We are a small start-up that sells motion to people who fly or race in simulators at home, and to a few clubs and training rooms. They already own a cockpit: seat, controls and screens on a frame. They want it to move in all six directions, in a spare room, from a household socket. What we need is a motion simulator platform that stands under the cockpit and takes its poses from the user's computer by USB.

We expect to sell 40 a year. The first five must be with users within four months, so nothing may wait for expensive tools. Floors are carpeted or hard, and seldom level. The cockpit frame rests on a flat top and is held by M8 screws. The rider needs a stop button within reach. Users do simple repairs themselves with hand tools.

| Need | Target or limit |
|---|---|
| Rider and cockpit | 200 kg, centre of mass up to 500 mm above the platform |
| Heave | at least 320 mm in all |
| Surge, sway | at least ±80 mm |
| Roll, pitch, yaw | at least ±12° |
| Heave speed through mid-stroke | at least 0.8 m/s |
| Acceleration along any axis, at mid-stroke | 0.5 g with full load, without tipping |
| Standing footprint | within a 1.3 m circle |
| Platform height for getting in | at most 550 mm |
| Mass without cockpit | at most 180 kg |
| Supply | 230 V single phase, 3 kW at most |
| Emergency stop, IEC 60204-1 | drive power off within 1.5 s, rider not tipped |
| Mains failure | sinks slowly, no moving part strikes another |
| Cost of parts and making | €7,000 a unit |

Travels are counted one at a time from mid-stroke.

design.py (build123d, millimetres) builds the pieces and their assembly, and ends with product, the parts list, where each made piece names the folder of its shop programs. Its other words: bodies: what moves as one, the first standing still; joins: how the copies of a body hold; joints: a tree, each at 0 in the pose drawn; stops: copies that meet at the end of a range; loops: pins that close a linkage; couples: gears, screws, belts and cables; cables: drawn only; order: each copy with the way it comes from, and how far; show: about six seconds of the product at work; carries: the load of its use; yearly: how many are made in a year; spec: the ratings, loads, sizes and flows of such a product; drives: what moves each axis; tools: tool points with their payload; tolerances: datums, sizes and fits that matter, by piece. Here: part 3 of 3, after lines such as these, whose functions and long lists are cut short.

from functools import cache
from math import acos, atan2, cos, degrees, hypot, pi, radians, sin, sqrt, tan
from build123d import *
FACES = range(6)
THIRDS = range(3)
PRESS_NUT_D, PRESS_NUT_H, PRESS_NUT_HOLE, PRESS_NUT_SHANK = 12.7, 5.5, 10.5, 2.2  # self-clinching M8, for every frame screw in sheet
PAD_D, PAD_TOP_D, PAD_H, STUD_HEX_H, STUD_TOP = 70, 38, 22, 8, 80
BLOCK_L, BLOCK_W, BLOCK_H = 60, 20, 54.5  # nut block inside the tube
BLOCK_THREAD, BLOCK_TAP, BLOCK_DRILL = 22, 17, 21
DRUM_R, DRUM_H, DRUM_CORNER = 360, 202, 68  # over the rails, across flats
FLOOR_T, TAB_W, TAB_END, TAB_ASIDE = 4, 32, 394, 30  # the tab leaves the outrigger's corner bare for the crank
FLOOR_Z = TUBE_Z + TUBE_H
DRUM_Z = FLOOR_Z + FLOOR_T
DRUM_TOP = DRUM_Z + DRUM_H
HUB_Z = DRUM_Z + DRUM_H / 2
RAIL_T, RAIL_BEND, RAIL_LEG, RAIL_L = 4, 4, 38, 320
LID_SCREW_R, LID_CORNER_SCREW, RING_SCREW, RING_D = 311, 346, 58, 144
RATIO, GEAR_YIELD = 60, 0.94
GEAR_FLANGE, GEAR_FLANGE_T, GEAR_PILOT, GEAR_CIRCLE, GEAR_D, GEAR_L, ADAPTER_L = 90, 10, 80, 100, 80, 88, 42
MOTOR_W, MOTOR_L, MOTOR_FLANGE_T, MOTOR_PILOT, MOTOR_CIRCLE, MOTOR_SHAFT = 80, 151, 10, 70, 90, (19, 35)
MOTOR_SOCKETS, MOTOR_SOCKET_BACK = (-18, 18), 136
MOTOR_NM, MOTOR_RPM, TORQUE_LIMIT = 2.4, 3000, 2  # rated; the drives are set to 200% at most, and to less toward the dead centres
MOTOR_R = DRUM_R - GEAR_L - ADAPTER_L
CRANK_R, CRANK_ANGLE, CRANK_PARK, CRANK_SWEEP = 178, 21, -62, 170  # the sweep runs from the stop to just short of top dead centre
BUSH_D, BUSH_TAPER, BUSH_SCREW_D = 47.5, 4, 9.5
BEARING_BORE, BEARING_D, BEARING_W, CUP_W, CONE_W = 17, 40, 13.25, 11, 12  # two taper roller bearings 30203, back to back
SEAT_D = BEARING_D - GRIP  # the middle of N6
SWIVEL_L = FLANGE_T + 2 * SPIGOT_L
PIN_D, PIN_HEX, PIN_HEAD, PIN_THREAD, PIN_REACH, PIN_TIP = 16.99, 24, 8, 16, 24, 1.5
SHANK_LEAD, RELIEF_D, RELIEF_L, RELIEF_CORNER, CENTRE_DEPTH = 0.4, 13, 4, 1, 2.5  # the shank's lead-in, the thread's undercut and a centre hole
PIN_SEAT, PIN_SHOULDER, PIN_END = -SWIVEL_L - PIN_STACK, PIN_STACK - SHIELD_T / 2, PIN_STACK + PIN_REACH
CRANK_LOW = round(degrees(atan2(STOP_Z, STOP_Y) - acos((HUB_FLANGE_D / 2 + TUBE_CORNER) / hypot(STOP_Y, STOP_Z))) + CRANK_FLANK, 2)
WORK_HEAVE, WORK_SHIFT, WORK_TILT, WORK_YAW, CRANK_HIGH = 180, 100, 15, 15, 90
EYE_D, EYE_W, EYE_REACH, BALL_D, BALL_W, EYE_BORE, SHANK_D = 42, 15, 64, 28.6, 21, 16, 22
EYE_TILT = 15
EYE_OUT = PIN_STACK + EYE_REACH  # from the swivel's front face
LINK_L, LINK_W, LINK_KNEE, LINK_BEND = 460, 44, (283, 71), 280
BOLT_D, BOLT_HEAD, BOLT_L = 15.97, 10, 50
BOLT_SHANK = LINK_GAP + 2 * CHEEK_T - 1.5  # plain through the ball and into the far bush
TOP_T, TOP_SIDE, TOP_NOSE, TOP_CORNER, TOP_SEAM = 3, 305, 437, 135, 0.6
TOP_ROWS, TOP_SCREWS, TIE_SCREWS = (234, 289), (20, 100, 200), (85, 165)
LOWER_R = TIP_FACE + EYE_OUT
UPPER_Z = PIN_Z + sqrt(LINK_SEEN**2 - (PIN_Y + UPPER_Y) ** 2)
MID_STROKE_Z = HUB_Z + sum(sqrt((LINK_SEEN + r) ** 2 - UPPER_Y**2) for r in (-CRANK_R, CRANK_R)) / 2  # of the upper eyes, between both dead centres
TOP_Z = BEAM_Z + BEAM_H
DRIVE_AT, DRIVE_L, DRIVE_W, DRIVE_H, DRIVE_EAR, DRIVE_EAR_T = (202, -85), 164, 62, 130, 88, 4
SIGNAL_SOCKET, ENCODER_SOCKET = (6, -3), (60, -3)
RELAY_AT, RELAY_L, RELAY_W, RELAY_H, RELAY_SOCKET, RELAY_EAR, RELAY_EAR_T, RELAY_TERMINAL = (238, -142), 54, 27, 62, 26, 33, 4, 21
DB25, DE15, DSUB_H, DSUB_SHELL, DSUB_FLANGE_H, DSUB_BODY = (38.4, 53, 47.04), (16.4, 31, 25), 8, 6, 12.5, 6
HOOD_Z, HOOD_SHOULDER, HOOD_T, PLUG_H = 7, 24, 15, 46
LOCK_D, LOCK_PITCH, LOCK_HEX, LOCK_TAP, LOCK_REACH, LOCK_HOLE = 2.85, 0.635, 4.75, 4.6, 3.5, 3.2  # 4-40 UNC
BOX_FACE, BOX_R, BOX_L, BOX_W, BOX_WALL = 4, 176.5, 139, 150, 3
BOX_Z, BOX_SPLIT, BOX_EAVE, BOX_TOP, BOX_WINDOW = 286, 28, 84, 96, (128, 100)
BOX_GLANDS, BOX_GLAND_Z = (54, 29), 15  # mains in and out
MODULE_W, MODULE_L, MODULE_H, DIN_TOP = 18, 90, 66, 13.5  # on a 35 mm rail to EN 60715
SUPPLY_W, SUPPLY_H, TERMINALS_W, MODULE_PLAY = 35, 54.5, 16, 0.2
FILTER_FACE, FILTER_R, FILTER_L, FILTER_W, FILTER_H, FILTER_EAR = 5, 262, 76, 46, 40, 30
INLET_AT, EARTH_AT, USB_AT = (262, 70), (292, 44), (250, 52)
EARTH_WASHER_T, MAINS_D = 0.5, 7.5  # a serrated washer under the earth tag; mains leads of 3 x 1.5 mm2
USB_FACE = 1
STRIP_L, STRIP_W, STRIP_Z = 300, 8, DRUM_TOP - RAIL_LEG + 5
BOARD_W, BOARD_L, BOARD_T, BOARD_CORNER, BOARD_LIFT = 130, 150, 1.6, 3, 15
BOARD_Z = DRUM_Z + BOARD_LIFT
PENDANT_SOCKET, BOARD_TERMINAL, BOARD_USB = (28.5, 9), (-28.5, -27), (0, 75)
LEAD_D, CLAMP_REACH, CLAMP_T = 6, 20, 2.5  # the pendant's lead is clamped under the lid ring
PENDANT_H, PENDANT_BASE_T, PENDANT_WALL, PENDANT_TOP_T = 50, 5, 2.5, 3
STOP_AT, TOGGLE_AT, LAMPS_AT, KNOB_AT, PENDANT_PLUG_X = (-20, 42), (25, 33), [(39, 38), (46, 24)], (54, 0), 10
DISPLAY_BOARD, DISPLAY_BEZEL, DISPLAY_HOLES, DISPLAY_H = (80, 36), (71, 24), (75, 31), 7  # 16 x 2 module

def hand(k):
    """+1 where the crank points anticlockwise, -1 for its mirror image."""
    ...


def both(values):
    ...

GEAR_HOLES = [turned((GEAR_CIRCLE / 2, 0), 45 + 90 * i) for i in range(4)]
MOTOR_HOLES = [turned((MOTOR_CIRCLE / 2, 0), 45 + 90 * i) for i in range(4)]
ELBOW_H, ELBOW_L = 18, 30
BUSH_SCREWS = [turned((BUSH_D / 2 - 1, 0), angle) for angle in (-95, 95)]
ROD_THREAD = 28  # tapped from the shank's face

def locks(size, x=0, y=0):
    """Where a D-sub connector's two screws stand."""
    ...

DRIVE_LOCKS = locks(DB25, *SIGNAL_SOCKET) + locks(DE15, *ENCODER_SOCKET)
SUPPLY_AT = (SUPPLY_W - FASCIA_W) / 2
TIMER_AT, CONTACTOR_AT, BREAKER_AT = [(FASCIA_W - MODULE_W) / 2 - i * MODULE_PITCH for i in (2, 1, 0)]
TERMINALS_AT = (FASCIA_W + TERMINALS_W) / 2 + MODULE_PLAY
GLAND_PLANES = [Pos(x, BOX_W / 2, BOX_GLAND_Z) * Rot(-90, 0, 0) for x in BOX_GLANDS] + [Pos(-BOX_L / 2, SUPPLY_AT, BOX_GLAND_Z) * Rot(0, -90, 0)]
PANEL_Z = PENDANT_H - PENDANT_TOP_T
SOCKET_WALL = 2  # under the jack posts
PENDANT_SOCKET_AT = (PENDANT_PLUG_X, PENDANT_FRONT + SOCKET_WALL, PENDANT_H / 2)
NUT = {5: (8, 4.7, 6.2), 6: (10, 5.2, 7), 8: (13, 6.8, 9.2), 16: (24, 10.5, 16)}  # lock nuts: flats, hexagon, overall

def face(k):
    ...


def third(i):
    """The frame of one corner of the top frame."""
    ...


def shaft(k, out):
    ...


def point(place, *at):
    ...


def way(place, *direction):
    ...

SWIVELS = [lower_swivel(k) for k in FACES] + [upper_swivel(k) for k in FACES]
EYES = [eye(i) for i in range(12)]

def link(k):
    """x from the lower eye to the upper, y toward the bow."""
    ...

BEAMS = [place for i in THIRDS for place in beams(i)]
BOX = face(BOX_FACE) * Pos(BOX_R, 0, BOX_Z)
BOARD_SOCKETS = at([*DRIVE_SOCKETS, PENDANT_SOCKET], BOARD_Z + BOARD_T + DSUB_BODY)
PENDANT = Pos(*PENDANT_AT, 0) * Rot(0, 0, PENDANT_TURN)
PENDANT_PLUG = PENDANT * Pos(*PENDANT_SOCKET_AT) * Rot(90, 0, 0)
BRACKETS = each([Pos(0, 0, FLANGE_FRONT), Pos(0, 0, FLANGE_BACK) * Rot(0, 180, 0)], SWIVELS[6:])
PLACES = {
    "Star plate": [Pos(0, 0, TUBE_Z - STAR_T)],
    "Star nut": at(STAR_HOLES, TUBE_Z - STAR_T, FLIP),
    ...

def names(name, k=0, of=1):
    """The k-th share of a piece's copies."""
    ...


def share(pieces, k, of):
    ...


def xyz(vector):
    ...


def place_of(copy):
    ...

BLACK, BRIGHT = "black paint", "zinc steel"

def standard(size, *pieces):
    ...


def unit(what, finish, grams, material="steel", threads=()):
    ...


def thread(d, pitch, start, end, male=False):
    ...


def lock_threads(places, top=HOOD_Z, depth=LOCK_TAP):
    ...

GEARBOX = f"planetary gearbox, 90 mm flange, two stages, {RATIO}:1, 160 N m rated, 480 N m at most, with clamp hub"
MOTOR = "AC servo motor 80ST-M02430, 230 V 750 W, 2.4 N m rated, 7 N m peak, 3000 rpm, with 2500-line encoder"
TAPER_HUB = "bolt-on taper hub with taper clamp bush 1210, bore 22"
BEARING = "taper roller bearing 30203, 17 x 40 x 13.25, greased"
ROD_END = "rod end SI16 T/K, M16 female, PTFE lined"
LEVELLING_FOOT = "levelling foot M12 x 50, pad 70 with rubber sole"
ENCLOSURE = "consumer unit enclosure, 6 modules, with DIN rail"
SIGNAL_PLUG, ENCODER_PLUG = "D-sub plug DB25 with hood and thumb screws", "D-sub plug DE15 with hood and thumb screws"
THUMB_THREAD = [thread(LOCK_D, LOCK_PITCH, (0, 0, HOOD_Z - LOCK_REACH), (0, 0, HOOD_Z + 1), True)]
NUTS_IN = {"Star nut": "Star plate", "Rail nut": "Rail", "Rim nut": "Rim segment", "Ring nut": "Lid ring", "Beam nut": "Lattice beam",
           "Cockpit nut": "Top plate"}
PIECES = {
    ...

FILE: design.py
    **standard("ISO4762 M8x75", "Outrigger bolt"),
    **standard("ISO4762 M8x25", "Bracket bolt"),
    **standard("ISO4762 M6x25", "Hub screw"),
    **standard("ISO4762 M5x40", "Link screw"),
    **standard("ISO4762 M5x20", "Motor screw, thread lock"),
    **standard("ISO4762 M5x16", "Tip screw, thread lock"),
    **standard("ISO4762 M5x14", "Bracket screw, thread lock"),
    **standard("ISO4762 M3x25", "Board screw"),
    "Eye nut": unit("nylon-insert lock nut DIN 985 M16", BRIGHT, 34, threads=[thread(16, 2, (0, 0, 0), (0, 0, NUT[16][2]))]),
    **standard("ISO7089 M8", "Outrigger washer"),
    **standard("ISO7040 M8", "Outrigger nut", "Bracket nut"),
    **standard("ISO7040 M6", "Hub nut"),
    **standard("ISO7040 M5", "Link nut"),
    **standard("ISO4032 M12", "Foot nut"),
    **standard("ISO4035 M6x0.75", "Toggle nut"),
    **standard("TAPPING 2.9x9.5", "Pendant screw"),
    **standard("TAPPING 2.2x6.5", "Display screw"),
    "Bearing cup": unit(BEARING, "steel", 29),
    "Bearing cone": unit(BEARING, "steel", 48),
    "Bearing shim": unit("shim ring DIN 988 17x24x0.3, thickness selected", "steel", 0.5),
    "Bearing seal": unit("Nilos ring 30203 AV", BRIGHT, 2.5),
    "Green lamp": {"bought": "LED 5", "finish": "green plastic"},
    "Red lamp": {"bought": "LED 5", "finish": "red plastic"},
    "Foot pad": unit(LEVELLING_FOOT, "black plastic", 55, "PA6"),
    "Foot sole": unit(LEVELLING_FOOT, "black rubber", 13, "rubber NBR"),

    "Foot stud": unit(LEVELLING_FOOT, BRIGHT, 80, threads=[thread(12, 1.75, (0, 0, PAD_H + STUD_HEX_H), (0, 0, STUD_TOP), True)]),
    "Gearbox": unit(GEARBOX, "#b5a878 paint", 1400),
    "Gearbox flange": unit(GEARBOX, BLACK, 600, threads=[thread(8, 1.25, (*p, 0), (*p, -GEAR_FLANGE_T)) for p in GEAR_HOLES]),
    "Gearbox adapter": unit(GEARBOX, BLACK, 450, "aluminium", [thread(5, 0.8, (*p, 0), (*p, 14)) for p in MOTOR_HOLES]),
    "Gearbox input": unit(GEARBOX, "steel", 300),
    "Gearbox output": unit(GEARBOX, "steel", 1050),
    "Motor": unit(MOTOR, BLACK, 2000, "aluminium"),
    "Motor rotor": unit(MOTOR, "steel", 900),
    "Motor plug": unit("keyed elbow plug for servo motor lead", "black plastic", 20, "PA6"),
    "Shaft key": unit("parallel key DIN 6885 A 6x6x36", "steel", 10),
    "Hub": unit(TAPER_HUB, "blackened steel", 820, threads=[thread(BUSH_SCREW_D, 1.59, (*p, 0), (*p, -20)) for p in BUSH_SCREWS]),
    "Taper bush": unit(TAPER_HUB, "steel", 230, "cast iron"),
    "Bush screw": unit(TAPER_HUB, "blackened steel", 7, threads=[thread(BUSH_SCREW_D, 1.59, (0, 0, 0), (0, 0, -16), True)]),
    "Rod end": unit(ROD_END, BRIGHT, 170),
    "Rod end ball": unit(ROD_END, "chrome", 55),
    **{name: unit("self-clinching nut M8", "blackened steel" if name == "Cockpit nut" else BRIGHT, 4,
                  threads=[thread(8, 1.25, (0, 0, -PRESS_NUT_SHANK), (0, 0, PRESS_NUT_H))]) for name in NUTS_IN},
    "Link spacer": unit("spacer sleeve 8 x 5.3 x 25", BRIGHT, 6),
    "Servo drive": unit("AC servo drive AASD-15A, 230 V 750 W, step and direction, with terminal cover", "#d5d3cb plastic", 1250, "PC-ABS V0",
                        lock_threads(DRIVE_LOCKS, DRIVE_H + HOOD_Z)),
    "Shorting relay": unit("relay, 3 changeover contacts 250 V 10 A, coil 24 V 1 W with diode, in a finger-safe screw socket", "grey plastic", 85, "PA6 V0"),
    "Signal plug": unit(SIGNAL_PLUG, "#cfcab8 plastic", 31, "PVC"),
    "Signal plug screw": unit(SIGNAL_PLUG, "#cfcab8 plastic", 2, threads=THUMB_THREAD),
    "Encoder plug": unit(ENCODER_PLUG, "#9aa3a8 plastic", 18, "PVC"),
    "Encoder plug screw": unit(ENCODER_PLUG, "#9aa3a8 plastic", 2, threads=THUMB_THREAD),
    "Board socket": unit("D-sub socket DB25, upright, with board locks and 4-40 jack posts", BRIGHT, 14, threads=lock_threads(locks(DB25))),
    "Pendant socket": unit("D-sub socket DB25 with solder cups and 4-40 clinch nuts", BRIGHT, 12, threads=lock_threads(locks(DB25), 0, DSUB_BODY)),
    "Jack post": unit("D-sub jack post 4-40, 5 high", BRIGHT, 1, "brass",
                      [*lock_threads([(0, 0)]), thread(LOCK_D, LOCK_PITCH, (0, 0, SOCKET_WALL), (0, 0, -LOCK_TAP), True)]),
    "Lead clamp": unit("screw-on cable clamp for a 6 mm lead", "black plastic", 1, "PA6"),
    "Board terminal": unit("terminal block, 8 poles, 5 mm pitch, 10 A", "green plastic", 11, "PA6 V0"),
    "Board post": unit("hexagon spacer M3 x 15, male and female", "brass", 3, "brass",
                       [thread(3, 0.5, (0, 0, 0), (0, 0, -FLOOR_T), True), thread(3, 0.5, (0, 0, BOARD_LIFT), (0, 0, BOARD_LIFT - 9))]),
    "Consumer unit base": unit(ENCLOSURE + ": base", "#26282b plastic", 170, "ABS V0"),
    "Consumer unit hood": unit(ENCLOSURE + ": hood with smoked window", "#26282b plastic", 190, "ABS V0"),
    "Consumer unit window": unit(ENCLOSURE + ": hood with smoked window", "clear", 30, "PC"),
    "Power supply": unit("DIN rail power supply HDR-30-24, 230 V to 24 V 1.5 A", "dark grey plastic", 120, "PC V0"),
    "Timer relay": unit("DIN rail off-delay timer relay, 24 V, with control input, contact 8 A", "light grey plastic", 70, "PC V0"),
    "Contactor": unit("DIN rail contactor, 2 poles, 230 V 25 A, coil 24 V with suppressor", "light grey plastic", 120, "PC V0"),
    "Circuit breaker": unit("circuit breaker and mains switch 1P+N C16, 230 V 16 A", "light grey plastic", 115, "PC V0"),
    "Terminal block": unit("DIN rail terminal block for the drives' lead: switched L, switched N and earth, 24 A", "grey plastic", 45, "PA6 V0"),
    "Cable gland": {"bought": "GLAND M16", "finish": "black plastic"},
    "Mains filter": unit("mains filter 250 V 16 A, with shrouded terminals IP20", BRIGHT, 220),
    "Earth washer": unit("serrated lock washer DIN 6798 A M4", BRIGHT, 0.2),
    "Earth tag": unit("ring terminal M4 for the earth wire", "brass", 2, "brass"),
    "USB socket": unit("USB-B panel socket, M16", "black plastic", 15, "PA6", [thread(16, 1.5, (0, 0, 0), (0, 0, -12), True)]),
    "Light strip": unit("self-adhesive LED strip, red, 24 V 1.4 W", "red plastic", 5, "PET"),
    "Display": unit("LCD module 16 x 2 with serial adapter, 5 V", "#1f48e0 plastic", 38, "FR4"),
    "Stop button": unit("emergency stop button, 22 mm, 2 NC", "#d01f2a plastic", 40, "PA6", [thread(22, 1.5, (0, 0, 0), (0, 0, -14), True)]),
    "Stop button nut": unit("ring nut M22 x 1.5", "black plastic", 2, "PA6", [thread(22, 1.5, (0, 0, 0), (0, 0, 6))]),
    "Toggle switch": unit("miniature toggle switch, 250 V 3 A", BRIGHT, 5, threads=[thread(6, 0.75, (0, 0, -PENDANT_TOP_T), (0, 0, 5), True)]),
    "Menu encoder": unit("rotary push encoder EC11", BRIGHT, 6, threads=[thread(7, 0.75, (0, 0, 0), (0, 0, 7), True)]),
    "Encoder nut": unit("panel nut M7 x 0.75", BRIGHT, 1, threads=[thread(7, 0.75, (0, 0, 0), (0, 0, 2))]),
    "Knob": unit("push-on knob 15 for a 6 mm shaft", "black plastic", 3, "ABS"),
}
PIECES["Consumer unit base"]["threads"] = [thread(16, 1.5, xyz(point(p)), xyz(point(p, 0, 0, -4.5))) for p in GLAND_PLANES]
PIECES["Foot block"]["threads"] = [thread(12, 1.75, (0, 0, -BLOCK_H), (0, 0, BLOCK_THREAD - BLOCK_H))]
PIECES["Swivel pin, thread lock"]["threads"] = [thread(PIN_THREAD, 2, (0, 0, PIN_SHOULDER + RELIEF_L), (0, 0, PIN_END), True)]
PIECES["Eye bolt"]["threads"] = [thread(PIN_THREAD, 2, (0, 0, BOLT_SHANK + RELIEF_L), (0, 0, BOLT_L), True)]
PIECES["Rod end"]["threads"] = [thread(PIN_THREAD, 2, (-EYE_REACH, 0, 0), (ROD_THREAD - EYE_REACH, 0, 0))]

# ---------------------------------------------------------------- bodies and joints

CRANK_PARTS = ["Gearbox output", "Shaft key", "Hub", "Taper bush", "Bush screw", "Crank plate", "Hub screw", "Hub nut", "Tip cap", "Tip screw, thread lock"]
SWIVEL_FIXED = ["Swivel housing", "Bearing cup"]
SWIVEL_TURNING = ["Swivel pin, thread lock", "Bearing cone", "Bearing spacer", "Bearing shim", "Bearing seal", "Bearing shield", "Rod end"]
EYE_PARTS = ["Eye bolt", "Eye nut"]
LINK_PARTS = ["Link cheek", "Eye bush", "Link web", "Link spacer", "Link screw", "Link nut"]
TOP_PARTS = ["Top plate", "Cockpit nut", "Top screw, thread lock", "Lattice beam", "Beam nut", "Tie plate", "Tie screw, thread lock",
             "Swivel bracket", "Bracket bolt", "Bracket nut", "Bracket screw, thread lock"]

BODIES = {"base": names("Floor plate"), "platform": share(TOP_PARTS, 0, 1) + share(SWIVEL_FIXED, 1, 2)}
CRANK_NM = round(MOTOR_NM * RATIO * GEAR_YIELD)
JOINTS, STOPS, LOOPS, COUPLES, DRIVES, JOINS = [], [], [], [], [], []
for k in FACES:
    n, out = k + 1, xyz(way(shaft(k, 0)))
    lift = xyz(way(shaft(k, 0)) * hand(k))
    BODIES |= {f"crank {n}": share(CRANK_PARTS, k, 6) + share(SWIVEL_FIXED, k, 12),
               f"rotor {n}": share(["Motor rotor", "Gearbox input"], k, 6),
               f"lower rod end {n}": share(SWIVEL_TURNING, k, 12),
               f"lower ball {n}": [f"Rod end ball-{n}"],
               f"link {n}": share(LINK_PARTS, k, 6) + share(EYE_PARTS, k, 12) + share(EYE_PARTS + ["Rod end ball"], k + 6, 12),
               f"upper rod end {n}": share(SWIVEL_TURNING, k + 6, 12)}
    JOINTS += [
        {"name": f"crank {n}", "type": "hinge", "on": "base", "moves": f"crank {n}", "at": xyz(point(shaft(k, DRUM_R))), "axis": lift,
         "range": [CRANK_LOW - CRANK_ANGLE, CRANK_LOW + CRANK_SWEEP - CRANK_ANGLE]},
        {"name": f"rotor {n}", "type": "hinge", "on": "base", "moves": f"rotor {n}", "at": xyz(point(shaft(k, MOTOR_R))), "axis": lift},
        {"name": f"lower swivel {n}", "type": "hinge", "on": f"crank {n}", "moves": f"lower rod end {n}",
         "at": xyz(point(SWIVELS[k], 0, 0, -SWIVEL_L / 2)), "axis": out},
        {"name": f"lower eye tilt {n}", "type": "hinge", "on": f"lower rod end {n}", "moves": f"lower ball {n}", "at": xyz(point(EYES[k])),
         "axis": xyz(way(EYES[k], 0, 1, 0)), "range": [-EYE_TILT, EYE_TILT]},
        {"name": f"lower eye {n}", "type": "hinge", "on": f"lower ball {n}", "moves": f"link {n}", "at": xyz(point(EYES[k])), "axis": xyz(way(EYES[k]))},
        {"name": f"upper eye {n}", "type": "ball", "on": f"link {n}", "moves": f"upper rod end {n}", "at": xyz(point(EYES[k + 6])), "axis": xyz(way(EYES[k + 6])),
         "range": [-EYE_TILT, EYE_TILT]}]
    STOPS.append({"joint": f"crank {n}", "at": CRANK_LOW - CRANK_ANGLE, "between": [f"Crank plate-{2 * n}", f"Outrigger-{n}"]})
    if k == 0:
        JOINTS.append({"name": "upper swivel 1", "type": "hinge", "on": "upper rod end 1", "moves": "platform",
                       "at": xyz(point(SWIVELS[6], 0, 0, -SWIVEL_L / 2)), "axis": out})
    else:  # the swivel pin closes the loop: its axis runs through the eye and the rear bearing
        LOOPS += [{"between": [f"upper rod end {n}", "platform"], "at": xyz(point(SWIVELS[k + 6], 0, 0, -depth)), "axis": out}
                  for depth in (-EYE_OUT, SWIVEL_L - BEARING_W / 2)]
    COUPLES.append({"follows": f"rotor {n}", "drive": f"crank {n}", "ratio": RATIO, "between": [f"Gearbox input-{n}", f"Gearbox output-{n}"], "unit": True})
    # There is no holding brake, so the platform is parked, or at an emergency stop levelled, before the drives are switched off. If the mains
    # fail, each shorted motor only damps its own crank, to about 10 degrees a second: the platform sinks unevenly, and from a shifted
    # or tilted pose it can land on the drum. It must therefore be fed from an uninterruptible supply, and parked when that takes over.
    DRIVES.append({"joint": f"crank {n}", "by": [f"Motor-{n}", f"Motor rotor-{n}"], "rated": CRANK_NM, "peak": round(TORQUE_LIMIT * CRANK_NM),
                   "speed": 6 * MOTOR_RPM / RATIO, "brake": False})
    JOINS += [[f"Gearbox input-{n}", f"Motor rotor-{n}", "clamp"], [f"Taper bush-{n}", f"Gearbox output-{n}", "clamp"],
              [f"Light strip-{n}", f"Rail-{2 * n}", "glue"], *[[plug, f"Motor-{n}", "press"] for plug in names("Motor plug", k, 6)]]
JOINS += [[bearing, f"Swivel housing-{i + 1}", "press"] for i in range(12) for bearing in names("Bearing cup", i, 12)]
JOINS += [[bush, f"Link cheek-{i + 1}", "press"] for i in range(12) for bush in names("Eye bush", i, 12)]
JOINS += [[copy, sheet_copy, "press"] for nuts, sheet in NUTS_IN.items() for i, sheet_copy in enumerate(names(sheet)) for copy in names(nuts, i, len(PLACES[sheet]))]
JOINS += [[socket_copy, "Controller board-1", "solder"] for socket_copy in names("Board socket")]
DIN_DEVICES = ["Power supply-1", "Timer relay-1", "Contactor-1", "Circuit breaker-1", "Terminal block-1"]
JOINS += [[copy, "Consumer unit base-1", "snap"] for copy in (*DIN_DEVICES, "Consumer unit hood-1")]
JOINS += [["Board terminal-1", "Controller board-1", "solder"], ["Knob-1", "Menu encoder-1", "press"],
          ["Green lamp-1", "Pendant shell-1", "glue"], ["Red lamp-1", "Pendant shell-1", "glue"]]

# ---------------------------------------------------------------- order of assembly

Z = Vector(0, 0, 1)


def put(copies, direction, travel):
    return {"put": [copies] if isinstance(copies, str) else list(copies), "from": xyz(direction), "travel": travel}


def along_own(copies, travel, sign=1):
    """Steps that bring copies in along their own z; those that come the same way share a step."""
    ways = {}
    for copy in copies:
        ways.setdefault(tuple(xyz(way(place_of(copy)) * sign)), []).append(copy)
    return [put(group, direction, travel) for direction, group in ways.items()]


def group(name, steps, direction, travel):
    return [{"group": name, "steps": steps}, put("@" + name, direction, travel)]


def with_nuts(nuts, i, direction, travel):
    """A sheet piece gets its press nuts, and is then put in."""
    sheet = f"{NUTS_IN[nuts]}-{i + 1}"
    return group(f"{sheet} with nuts", [{"put": [sheet]}, *along_own(names(nuts, i, len(PLACES[NUTS_IN[nuts]])), 5)], direction, travel)


def swivel_steps(i):
    """A cartridge with its rod end.

    It is first clamped on a shim pack of 1.0, its end play is read on a dial, and the pack is thinned to leave 0 to 0.05.
    Then the rod end is tightened with thread lock, one spanner on its flats and one on the pin's head.
    """
    n, out = i + 1, way(SWIVELS[i])
    front, rear = zip(*[names(name, i, 12) for name in ("Bearing cup", "Bearing cone", "Bearing seal", "Bearing shield")])
    pin = [{"put": [f"Swivel pin, thread lock-{n}"]}, put(rear[3], out, 60), put(rear[2], out, 60)]
    return [{"put": [f"Swivel housing-{n}"]}, put(rear[:2], -out, 15), *group(f"pin {n}", pin, -out, 60), put(f"Bearing spacer-{n}", out, 45),
            put(f"Bearing shim-{n}", out, 45), put(front[:2], out, 45), put(front[2], out, 30), put(front[3], out, 30),
            put(share(["Rod end", "Rod end ball"], i, 12), out, 30)]


def plug_steps(name, numbers, travel):
    """Plugs that come the same way, with their thumb screws."""
    return [put([copy for i in numbers for copy in share([name, f"{name} screw"], i, len(PLACES[name]))], way(PLACES[name][numbers[0]]), travel)]


def outrigger_steps(k):
    out = way(shaft(k, 0))
    steps = [{"put": [f"Outrigger-{k + 1}"]}, put(f"Foot block-{k + 1}", out, 70), put(names("Foot screw", k, 6), Z, 20),
             put(names("Outrigger sleeve", k, 6), -Z, 60)]
    steps += group(f"foot {k + 1}", [{"put": share(["Foot pad", "Foot sole", "Foot stud"], k, 6)}, put(f"Foot nut-{k + 1}", Z, 75)], -Z, 65)
    return group(f"outrigger {k + 1}", steps, -Z, 20)


def wall_steps(k):
    out = way(shaft(k, 0))
    steps = [{"put": share(["Gearbox", "Gearbox flange", "Gearbox adapter", "Gearbox input", "Gearbox output"], k, 6)},
             put(share(["Motor", "Motor rotor"], k, 6), -out, 40), put(names("Motor screw, thread lock", k, 6), -out, 25),
             put(names("Motor plug", k, 6), Z, 15), put(f"Wall-{k + 1}", out, 60), put(names("Gearbox screw, thread lock", k, 6), out, 20),
             *with_nuts("Rail nut", 2 * k, -out, 10), *with_nuts("Rail nut", 2 * k + 1, -out, 10),
             put(names("Wall screw, thread lock", k, 6), out, 20), put(f"Light strip-{k + 1}", -out, 10), *along_own([f"Shaft key-{k + 1}"], 10)]
    return group(f"gearmotor {k + 1}", steps, Z, 220) + [put(names("Floor screw, thread lock", k, 6), -Z, 20)]


def crank_steps(k):
    out, (front, back), (front_cap, back_cap) = way(shaft(k, 0)), names("Crank plate", k, 6), names("Tip cap", k, 6)
    steps = [{"put": share(["Hub", "Taper bush", "Bush screw"], k, 6)}, put(back, -out, 15), *group(f"swivel {k + 1}", swivel_steps(k), out, 35),
             put(front, out, 105), put(names("Hub screw", k, 6), out, 30), put(names("Hub nut", k, 6), -out, 12),
             put(front_cap, out, 100), put(back_cap, -out, 20), *along_own(names("Tip screw, thread lock", k, 6), 20)]
    return group(f"crank arm {k + 1}", steps, out, 45)


def cheek_steps(i):
    return [{"put": [f"Link cheek-{i + 1}"]}, *along_own(names("Eye bush", i, 12), 5)]


def link_steps(k):
    across = way(link(k))
    steps = [*cheek_steps(2 * k + 1), put(names("Link web", k, 6) + names("Link spacer", k, 6), across, 10),
             *group(f"cheek {k + 1}", cheek_steps(2 * k), across, 10), *along_own(names("Link screw", k, 6), 45), *along_own(names("Link nut", k, 6), 12)]
    return group(f"bowed link {k + 1}", steps, way(shaft(k, 0)), 60) + pin_steps(k)


def pin_steps(i):
    return along_own([f"Eye bolt-{i + 1}"], 55, -1) + along_own([f"Eye nut-{i + 1}"], 22)


def beam_steps(i):
    """Press nuts go in through the channel's open side."""
    nuts, opening = names("Beam nut", i, 6), xyz(way(BEAMS[i], -40, 0, 0))
    rows = [(nuts[:2 * len(TOP_SCREWS)], -4), (nuts[2 * len(TOP_SCREWS):], 4)]
    return group(f"beam {i + 1}", [{"put": [f"Lattice beam-{i + 1}"]}, *[{"put": row, "path": [[0, 0, rise], opening]} for row, rise in rows]], Z, 10)


def saddle_steps():
    """The rear brackets' feet on the tie plates: a spanner brings each nut in over the toe, and holds it for its bolt."""
    return [*[put(names("Bracket nut", 2 * k + 1, 12), way(BRACKETS[2 * k + 1]), 28) for k in FACES], put(names("Bracket bolt", 0, 2), -Z, 30)]


def hanger_steps():
    """The front brackets' feet under the top plates: their nuts come in between the two links of a corner, and then sideways."""
    paths = [[xyz(way(face(k), 0, -hand(k) * 45, 0)), xyz(way(third((k + 1) // 2), 130, 0, 0))] for k in FACES]
    return [*[{"put": names("Bracket nut", 2 * k, 12), "path": paths[k]} for k in FACES], put(names("Bracket bolt", 1, 2), Z, 30)]


def top_frame_steps():
    steps = [{"put": ["Tie plate-1"]}, *beam_steps(0), *beam_steps(1), put("Tie plate-2", -Z, 10), *beam_steps(2), *beam_steps(3),
             put("Tie plate-3", -Z, 10), *beam_steps(4), *beam_steps(5)]
    for k in FACES:
        hinge = [*swivel_steps(k + 6), *along_own(names("Swivel bracket", k, 6), 105), *along_own(names("Bracket screw, thread lock", k, 6), 16)]
        steps += group(f"upper joint {k + 1}", hinge, Z, 70)
    return [*steps, put(names("Tie screw, thread lock"), -Z, 20), *saddle_steps()]


def pendant_steps():
    return [{"put": ["Pendant shell-1"]}, put("Display-1", -Z, 50), put(names("Display screw"), -Z, 45), put("Stop button-1", Z, 35),
            put("Stop button nut-1", -Z, 45), put("Toggle switch-1", -Z, 60), put(["Green lamp-1", "Red lamp-1", "Menu encoder-1"], -Z, 60),
            put(["Encoder nut-1", "Toggle nut-1"], Z, 20), put("Knob-1", Z, 18), put("Pendant socket-1", -Z, 35),
            *along_own(names("Jack post"), 10), put("Pendant base-1", -Z, 20), put(names("Pendant screw"), -Z, 15), *plug_steps("Signal plug", [13], 10)]


def controller_steps():
    board = [{"put": ["Controller board-1"]}, put(names("Board socket") + ["Board terminal-1"], Z, 10)]
    return [put(names("Board post"), Z, 10), *group("controller", board, Z, 10), put("Controller cover-1", Z, 20), put(names("Board screw"), Z, 30),
            *plug_steps("Signal plug", range(6, 13), 20), put(["Mains filter-1", "Earth washer-1", *names("Shorting relay")], Z, 10), put("Earth tag-1", Z, 10),
            put(names("Filter screw") + names("Relay screw") + ["Earth screw-1"], Z, 15), put(["Cable gland-4", "USB socket-1"], -Z, 25)]


def mains_steps():
    stands = [{"put": [stand], "path": [xyz(way(place_of(stand), 18, 0, 0)), [0, 0, 210]]} for stand in names("Box stand")]
    box = [{"put": ["Consumer unit base-1"]}, *along_own(names("Cable gland")[:3], 12)]
    return [*stands, put(names("Stand screw"), -Z, 15), put(names("Servo drive"), Z, 210), put(names("Drive screw"), Z, 200),
            *plug_steps("Signal plug", FACES, 80), *plug_steps("Encoder plug", FACES, 80), *group("consumer unit", box, Z, 30),
            put(names("Box screw"), Z, 40), *[put(device, Z, 35) for device in DIN_DEVICES], put(["Consumer unit hood-1", "Consumer unit window-1"], Z, 60)]


def closing_steps():
    covers = share(["Vent cover", "Plain cover", "Port cover"], 0, 1)
    in_ring = [screw for screw in names("Lid screw") if hypot(place_of(screw).position.X, place_of(screw).position.Y) < RING_D / 2]
    lid = [{"put": ["Lid ring-1"]}, put(names("Ring nut"), -Z, 5), put("Lead clamp-1", -Z, 10), put("Clamp screw-1", -Z, 10),
           put(names("Box lid") + names("Vent lid"), Z, 10), put(in_ring, Z, 20)]
    rim = [step for k in FACES for step in with_nuts("Rim nut", k, Z, 10)]
    return [*rim, put(names("Rim screw, thread lock"), Z, 20), *[put(cover, way(place_of(cover), 1, 0, 0), 30) for cover in covers],
            *along_own(names("Cover screw"), 15), *group("lid", lid, Z, 100), put([screw for screw in names("Lid screw") if screw not in in_ring], Z, 20)]


# The top frame lies on blocks on the drum until all six links are bolted to it; the blocks are left out
ORDER = [{"put": ["Floor plate-1"]}, *[step for k in FACES for step in outrigger_steps(k)], *with_nuts("Star nut", 0, -Z, 10),
         put(names("Outrigger bolt"), Z, 80), put(names("Outrigger washer"), -Z, 15), put(names("Outrigger nut"), -Z, 15), *controller_steps(),
         *[step for k in FACES for step in wall_steps(k)], *mains_steps(), *closing_steps(),
         *[step for k in FACES for step in crank_steps(k)], *link_steps(0),
         *group("top frame", top_frame_steps(), -way(shaft(0, 0)), 50), *pin_steps(6),
         *[step for k in FACES[1:] for step in link_steps(k) + pin_steps(k + 6)],
         *[step for i in THIRDS for step in with_nuts("Cockpit nut", i, Z, 10)], put(names("Top screw, thread lock"), Z, 20), *hanger_steps(),
         *group("pendant", pendant_steps(), Z, 10)]


# ---------------------------------------------------------------- cables

def stations(corners, radius, body="base"):
    """Points and directions along straight runs whose corners are rounded."""
    corners = [Vector(c) for c in corners]
    runs = [b - a for a, b in zip(corners, corners[1:])]
    found = [(corners[0], runs[0])]
    for i, (before, after) in enumerate(zip(runs, runs[1:])):
        back = min(radius * tan(radians(before.get_angle(after)) / 2), before.length / (2 if i else 1), after.length / (2 if i < len(runs) - 2 else 1))
        found += [(corners[i + 1] - before.normalized() * back, before), (corners[i + 1] + after.normalized() * back, after)]
    found.append((corners[-1], runs[-1]))
    kept = [a for a, b in zip(found, found[1:]) if (a[0] - b[0]).length > 1] + found[-1:]
    return [[body, xyz(p), xyz(direction.normalized())] for p, direction in kept]


def lead(d, finish, corners):
    return {"d": d, "finish": finish, "through": stations(corners, 3.5 * d)}


def within(frame, *corners):
    return [point(frame, *c) for c in corners]


GREY, DARK = "#cfcdc6 plastic", "black rubber"
PAIR = [(1.2, "red plastic"), (-1.2, "black plastic")]
PLUG_TOP, LOOP_Z, ELBOW_Z = DRUM_Z + DRIVE_H + PLUG_H, DRUM_TOP - 4, HUB_Z + MOTOR_W / 2 + ELBOW_H
ELBOW_R, DRIVE_SIDE = MOTOR_R - MOTOR_SOCKET_BACK + ELBOW_L, DRIVE_AT[1] - DRIVE_W / 2
SIGNAL_R, ENCODER_R, SOCKET_Y = DRIVE_AT[0] + SIGNAL_SOCKET[0], DRIVE_AT[0] + ENCODER_SOCKET[0], DRIVE_AT[1] + SIGNAL_SOCKET[1]
MOTOR_TERMINAL, MAINS_IN, MAINS_OUT = (RELAY_AT[0] - RELAY_TERMINAL, DRIVE_SIDE, 210), (180, DRIVE_SIDE, 185), (180, DRIVE_SIDE, 160)
RELAY_TOP, COIL_R, COIL_Z, COIL_TOP = DRUM_Z + RELAY_SOCKET, 197, DRUM_Z + 14, PLUG_TOP - 13
TERMINAL_TOP, GLAND_Z = BOARD_Z + BOARD_T + 12, BOX_Z + BOX_GLAND_Z


def drive_leads(k):
    here, top, (relay_r, relay_y) = face(k), point(BOARD_SOCKETS[k], 0, 0, PLUG_H), RELAY_AT
    leads = [
        lead(8, "#b9b6ac plastic", within(here, (ELBOW_R, MOTOR_SOCKETS[0], ELBOW_Z), (312, MOTOR_SOCKETS[0], ELBOW_Z), (312, relay_y, 235),
                                          (relay_r + RELAY_TERMINAL, relay_y, 215), (relay_r + RELAY_TERMINAL, relay_y, RELAY_TOP))),
        lead(8, "#b9b6ac plastic", within(here, (MOTOR_TERMINAL[0], relay_y, RELAY_TOP), (MOTOR_TERMINAL[0], relay_y, MOTOR_TERMINAL[2]), MOTOR_TERMINAL)),
        lead(6, "grey plastic", within(here, (ELBOW_R, MOTOR_SOCKETS[1], ELBOW_Z), (ENCODER_R, MOTOR_SOCKETS[1], ELBOW_Z), (ENCODER_R, -40, LOOP_Z),
                                       (ENCODER_R, SOCKET_Y, LOOP_Z), (ENCODER_R, SOCKET_Y, PLUG_TOP))),
        lead(6, GREY, [top, (top.X, top.Y, 259), *within(here, (88, -51, 259), (SIGNAL_R - 43, SOCKET_Y, 259), (SIGNAL_R - 43, SOCKET_Y, LOOP_Z),
                                                         (SIGNAL_R, SOCKET_Y, LOOP_Z), (SIGNAL_R, SOCKET_Y, PLUG_TOP))]),
        # The relay's coil pair leaves the signal plug's hood by its side
        lead(3, DARK, within(here, (SIGNAL_R, SOCKET_Y - HOOD_T / 2, COIL_TOP), (SIGNAL_R, DRIVE_SIDE, COIL_TOP), (COIL_R, relay_y, COIL_TOP - 20),
                             (COIL_R, relay_y, COIL_Z), (relay_r - RELAY_L / 2, relay_y, COIL_Z)))]
    if k:  # mains, looped on to the next drive
        leads.append(lead(MAINS_D, DARK, within(here, MAINS_OUT, (MAINS_OUT[0], -260, MAINS_OUT[2]))
                          + within(face(k - 1), (315, -175, MAINS_OUT[2]), (MAINS_IN[0], -175, MAINS_IN[2]), MAINS_IN)))
    return leads


def box_link(end, first, second, z, colour):
    """A wire between two devices on the rail, at their outer (+1) or inner end."""
    return lead(2.5, colour, within(BOX, (end * MODULE_L / 2, first, z), (end * 54, first, z), (end * 54, second, z), (end * MODULE_L / 2, second, z)))


def box_core(start, device, z, colour, d=2.5):
    """A core from the end of a lead's sheath to one device."""
    end = 1 if start[0] > 0 else -1
    return lead(d, colour, within(BOX, start, (end * 59, device, z), (end * MODULE_L / 2, device, z)))


def supply_link(z, colour):
    """From the breaker round the row to the supply's mains end, which faces away from its 24 V end."""
    return lead(2.5, colour, within(BOX, (-MODULE_L / 2, BREAKER_AT, z), (-58, BREAKER_AT, z), (-58, -56, z), (58, -56, z), (58, SUPPLY_AT, z),
                                    (MODULE_L / 2, SUPPLY_AT, z)))


def from_terminal(pole, z):
    """Up from a place along the board's terminal block."""
    x = BOARD_TERMINAL[0] + 5 * (pole - 4.5)
    return [(x, BOARD_TERMINAL[1], TERMINAL_TOP), (x, BOARD_TERMINAL[1], z)]


def pendant_wires(pin, x, y, z):
    """A pair of wires from two pins of the pendant's socket."""
    back, level = PENDANT_SOCKET_AT[1] + DSUB_BODY, PENDANT_SOCKET_AT[2]
    return [lead(1.2, colour, within(PENDANT, (PENDANT_PLUG_X + pin + aside, back, level), (PENDANT_PLUG_X + pin + aside, back + 10, level),
                                     (x + aside, y, level / 2), (x + aside, y, z))) for aside, colour in PAIR]


def strip_wires(k):
    """A pair of wires round a corner, from one light strip to the next."""
    r = DRUM_R - RAIL_T - 1.4
    return [lead(1.2, colour, within(face(k), (r, STRIP_L / 2 - 4, STRIP_Z + up), (r, 175, STRIP_Z + up))
                 + within(face(k + 1), (r, -175, STRIP_Z + up), (r, 4 - STRIP_L / 2, STRIP_Z + up))) for up, colour in PAIR]


def pendant_lead():
    top, end, side = point(BOARD_SOCKETS[6], 0, 0, PLUG_H), point(PENDANT_PLUG, 0, 0, PLUG_H), Rot(0, 0, 30)
    rising = stations([top, (top.X, top.Y, 345), (95, 35, 460)], 120)
    over = stations(within(side, (172, -50, TOP_Z - 60), (203, -100, TOP_Z + 20), (298, -140, TOP_Z + 32), (350, -115, TOP_Z - 45)), 60, "platform")
    lying = [(600, 880), (590, 630), (675, 545), (770, 455), (780, 355), (710, 285), (610, 300), (550, 395), (610, 495)]
    second_turn = [(695, 495), (760, 425), (735, 315), (640, 290)]
    last_turn = [(570, 375), (590, 505), (695, 530), (785, 435), (815, 285), (765, 235)]
    falling = stations([(385, 225, 480), (405, 360, 350), (470, 580, 190), *[(*p, 3) for p in lying], *[(*p, 9) for p in second_turn],
                        *[(*p, 15) for p in last_turn], point(PENDANT_PLUG, 0, 0, PLUG_H + 35), end], 120)
    return {"d": LEAD_D, "finish": GREY, "through": rising + over + falling}


# Supply rails
# 230 V, 16 A: mains lead > filter > breaker > contactor > terminal block > six servo drives in a loop; the breaker also feeds the 24 V supply.
#   The rated load draws about 0.4 kW when held; the controller slows full-load climbs to keep the draw within 3 kW.
# Earth has its own screw on the floor plate and runs in each mains and motor lead; rails, walls, covers and lids meet on bare, masked seats.
# Each drive feeds its motor (3 A, 6 A at the torque limit) through a shorting relay, and reads its encoder by the encoder lead.
#   A relay that drops takes its motor off the drive and shorts the three windings; there are no holding brakes.
#   Its coil hangs on its own drive's brake output (pins 9 and 24 of the signal plug), which is on while that drive holds.
# 24 V, 1.5 A: power supply > timer and its contact, and by the white lead > controller (0.1 A) and light strips (0.35 A).
# 24 V held, 0.4 A: the timer's contact, by the white lead > the gate of the controller's step buffer (1 mA);
#   by a fuse on the controller > contactor coil (0.1 A), and by the 25-pin leads > relay coils (0.25 A) and the drives' enable inputs.
# 5 V, 1 A: a converter on the controller > its logic (0.3 A) and the pendant (0.1 A).
# Step, direction, enable, torque limit, alarm and torque signals pass between controller and drives in the 25-pin leads.
#   One output pulls the contactor in and enables all drives while the 24 V are held; the controller drops it when parked or stopped.
#   An alarm drops that drive's relay alone, and the controller halts and holds the other five. From the edge of the workspace the damped
#   crank then tilts the platform by less than 30 degrees; frame and links stay 25 clear of the consumer unit and the drum.
# The stop button has two closed contacts, for a stop of category 1 to IEC 60204-1
#   One tells the controller, whose ramp ends with the platform level and centred, at mid-stroke or lower, where it can sink without toppling.
#   The other lies in the timer's control loop: a second later the held 24 V drop, whatever the controller or a drive does.
#   The contactor takes the mains off all six drives, enables and steps are cut, and each relay takes its motor off its drive and shorts it.
#   The platform sinks on the shorted motors. Releasing the button starts nothing: the output stays off until the toggle switch is reset.
UNDER_BOX, AT_FILTER = face(BOX_FACE), face(FILTER_FACE)
MAINS_END, CONTROL_END = (BOX_GLANDS[0], 66, BOX_GLAND_Z), (-61, SUPPLY_AT, BOX_GLAND_Z)  # where the sheaths end in the consumer unit
PENDANT_ENDS = [*[(STOP_AT[0] + x, STOP_AT[1], PENDANT_H - 28) for x in both([4])],  # two contacts
                *[(x, 6, PENDANT_H - DISPLAY_H - 10.6) for x in (-14, -9)],  # supply and data
                (*TOGGLE_AT, PENDANT_H - 18), *[(*lamp, PANEL_Z - 5) for lamp in LAMPS_AT],
                *[(KNOB_AT[0] + x, KNOB_AT[1], PANEL_Z - 7) for x in both([2.5])]]  # two tracks, the push contact and their common
CABLES = [
    *[cable for k in FACES for cable in drive_leads(k)],
    lead(MAINS_D, DARK, [*[(*p, MAINS_D / 2) for p in ((905, 171), (828, 165), (622, 230), (494, 238), (380, 300), (250, 200))],
                         *within(AT_FILTER, (*INLET_AT, MAINS_D / 2), (*INLET_AT, 142), (INLET_AT[0], FILTER_W / 2, 142))]),
    lead(MAINS_D, DARK, within(AT_FILTER, (292, -FILTER_W / 2, 130), (292, -38, 130), (303, -110, 138), (303, -195, 145))
         + within(UNDER_BOX, (305, 127, GLAND_Z), (BOX_R + BOX_GLANDS[0], 127, GLAND_Z)) + within(BOX, MAINS_END)),
    lead(MAINS_D, DARK, within(UNDER_BOX, (BOX_R + BOX_GLANDS[1], TERMINALS_AT + TERMINALS_W / 2, GLAND_Z), (BOX_R + BOX_GLANDS[1], 140, GLAND_Z),
                               (290, 140, 280), (290, 90, 215)) + within(AT_FILTER, (MAINS_IN[0], -170, MAINS_IN[2]), MAINS_IN)),
    lead(2.5, "green plastic", within(AT_FILTER, (EARTH_AT[0], FILTER_W / 2, 130), (EARTH_AT[0], EARTH_AT[1] + 12, 130), (EARTH_AT[0], EARTH_AT[1] + 12, DRUM_Z + EARTH_WASHER_T + 4))),
    # Mains in: live and neutral go straight to the breaker; the terminal block takes only earth and what the contactor has switched
    box_core(MAINS_END, BREAKER_AT, 44, "brown plastic"), box_core(MAINS_END, BREAKER_AT, 49, "blue plastic"),
    box_core(MAINS_END, TERMINALS_AT, 16, "green plastic"),
    box_link(-1, BREAKER_AT, CONTACTOR_AT, 41, "brown plastic"), box_link(-1, BREAKER_AT, CONTACTOR_AT, 45, "blue plastic"),

    box_link(1, CONTACTOR_AT, TERMINALS_AT, 31, "brown plastic"), box_link(1, CONTACTOR_AT, TERMINALS_AT, 35, "blue plastic"),
    supply_link(51, "brown plastic"), supply_link(55, "blue plastic"),
    # 24 V: the timer's supply and contact
    box_link(-1, SUPPLY_AT, TIMER_AT, 41, "red plastic"), box_link(-1, SUPPLY_AT, TIMER_AT, 45, "black plastic"),
    # The white lead's six cores: 24 V and 0 V from the supply, the stop loop to the timer's control input, the held 24 V from its contact,
    # and the pair for the contactor's coil
    lead(6, "white plastic", within(BOX, CONTROL_END) + within(UNDER_BOX, (56, SUPPLY_AT, GLAND_Z), (56, SUPPLY_AT, 235)) + from_terminal(3.5, 195)[::-1]),
    box_core(CONTROL_END, SUPPLY_AT, 24, "red plastic", 1.2), box_core(CONTROL_END, SUPPLY_AT, 28, "black plastic", 1.2),
    box_core(CONTROL_END, TIMER_AT, 18, "yellow plastic", 1.2), box_core(CONTROL_END, TIMER_AT, 24, "orange plastic", 1.2),
    box_core(CONTROL_END, CONTACTOR_AT, 32, "pink plastic", 1.2), box_core(CONTROL_END, CONTACTOR_AT, 36, "grey plastic", 1.2),
    # The lights
    lead(4, DARK, from_terminal(7.5, 152)
         + within(face(3), (35, 43, 152), (335, 27, 152), (335, 130, 200), (335, 140, STRIP_Z), (DRUM_R - RAIL_T - 0.6, 146, STRIP_Z))),
    *[wire for k in (3, 4, 5, 0, 1) for wire in strip_wires(k)],
    lead(4, DARK, [(*BOARD_USB, BOARD_Z + 7), (0, 108, BOARD_Z + 7),
                   *within(face(USB_FACE), (135, 10, 135), (200, 10, 150), (*USB_AT, 150), (*USB_AT, FLOOR_Z + 20))]),
    pendant_lead(),
    *[wire for i, end in enumerate(PENDANT_ENDS) for wire in pendant_wires(4 * i - 16, *end)],
]


# ---------------------------------------------------------------- show

def pose(seconds, surge=0, sway=0, heave=0, roll=0, pitch=0, yaw=0):
    """The six crank angles for a cue, measured from mid-stroke and scaled into the workspace."""
    used = abs(heave) / WORK_HEAVE + hypot(hypot(surge, sway) / WORK_SHIFT, hypot(roll, pitch) / WORK_TILT, yaw / WORK_YAW)
    surge, sway, heave, roll, pitch, yaw = (value / max(1, used) for value in (surge, sway, heave, roll, pitch, yaw))
    moved, angles = Pos(sway, surge, MID_STROKE_Z + heave) * Rot(pitch, roll, yaw) * Pos(0, 0, -UPPER_Z), {}
    for k in FACES:
        e = point(face(-k) * moved * EYES[k + 6]) - Vector(LOWER_R, 0, HUB_Z)
        reach = (e.length**2 + CRANK_R**2 - LINK_L**2) / (2 * CRANK_R)
        angle = degrees(atan2(e.Z, hand(k) * e.Y) - acos(reach / hypot(e.Y, e.Z)))
        angles[f"crank {k + 1}"] = round(max(CRANK_PARK, min(CRANK_HIGH, angle)) - CRANK_ANGLE, 1)
    return {"move": angles, "seconds": seconds}


def all_cranks(seconds, angle):
    return {"move": {f"crank {k + 1}": angle - CRANK_ANGLE for k in FACES}, "seconds": seconds}


SHIFT, TILT, YAW = WORK_SHIFT / 2, 0.6 * WORK_TILT, 0.8 * WORK_YAW
SHOW = [all_cranks(1, CRANK_PARK), pose(1.5, heave=WORK_HEAVE), pose(0.9, surge=SHIFT, pitch=-TILT), pose(0.9, surge=-SHIFT, pitch=TILT),
        pose(0.8, sway=SHIFT, roll=TILT), pose(0.9, sway=-SHIFT, roll=-TILT), pose(0.7, yaw=YAW), pose(0.8, yaw=-YAW), all_cranks(0.6, CRANK_ANGLE)]
RIDER_KG = 200  # rider and cockpit

# The cups' seats come out as 40 N6 and the cones' journal as 17 g6
TOLERANCES = {"Swivel housing": {"features": [{"at": [SEAT_D / 2, 0, z], "size": "JS6"} for z in (-BEARING_W / 2, BEARING_W / 2 - SWIVEL_L)]},
              "Swivel pin, thread lock": {"features": [{"at": [PIN_D / 2, 0, -SWIVEL_L / 2], "size": "js6"}]}}

product = {
    "name": "Six-crank motion simulator platform",
    "yearly": 40,
    "pieces": PIECES,
    "bodies": BODIES,
    "joins": JOINS,
    "joints": JOINTS,
    "stops": STOPS,
    "loops": LOOPS,
    "couples": COUPLES,
    "drives": DRIVES,
    "tools": [{"on": "Top plate-1", "at": [0, 0, TOP_Z + TOP_T], "payload_kg": RIDER_KG}],  # the cockpit spans the opening, on all three plates
    "carries": [{"on": names("Top plate"), "newtons": 10 * RIDER_KG}],
    "cables": CABLES,
    "order": ORDER,
    "show": SHOW,
    "tolerances": TOLERANCES,
    "spec": {"grams": 165000, "volts": 230, "watts": 3000},
}
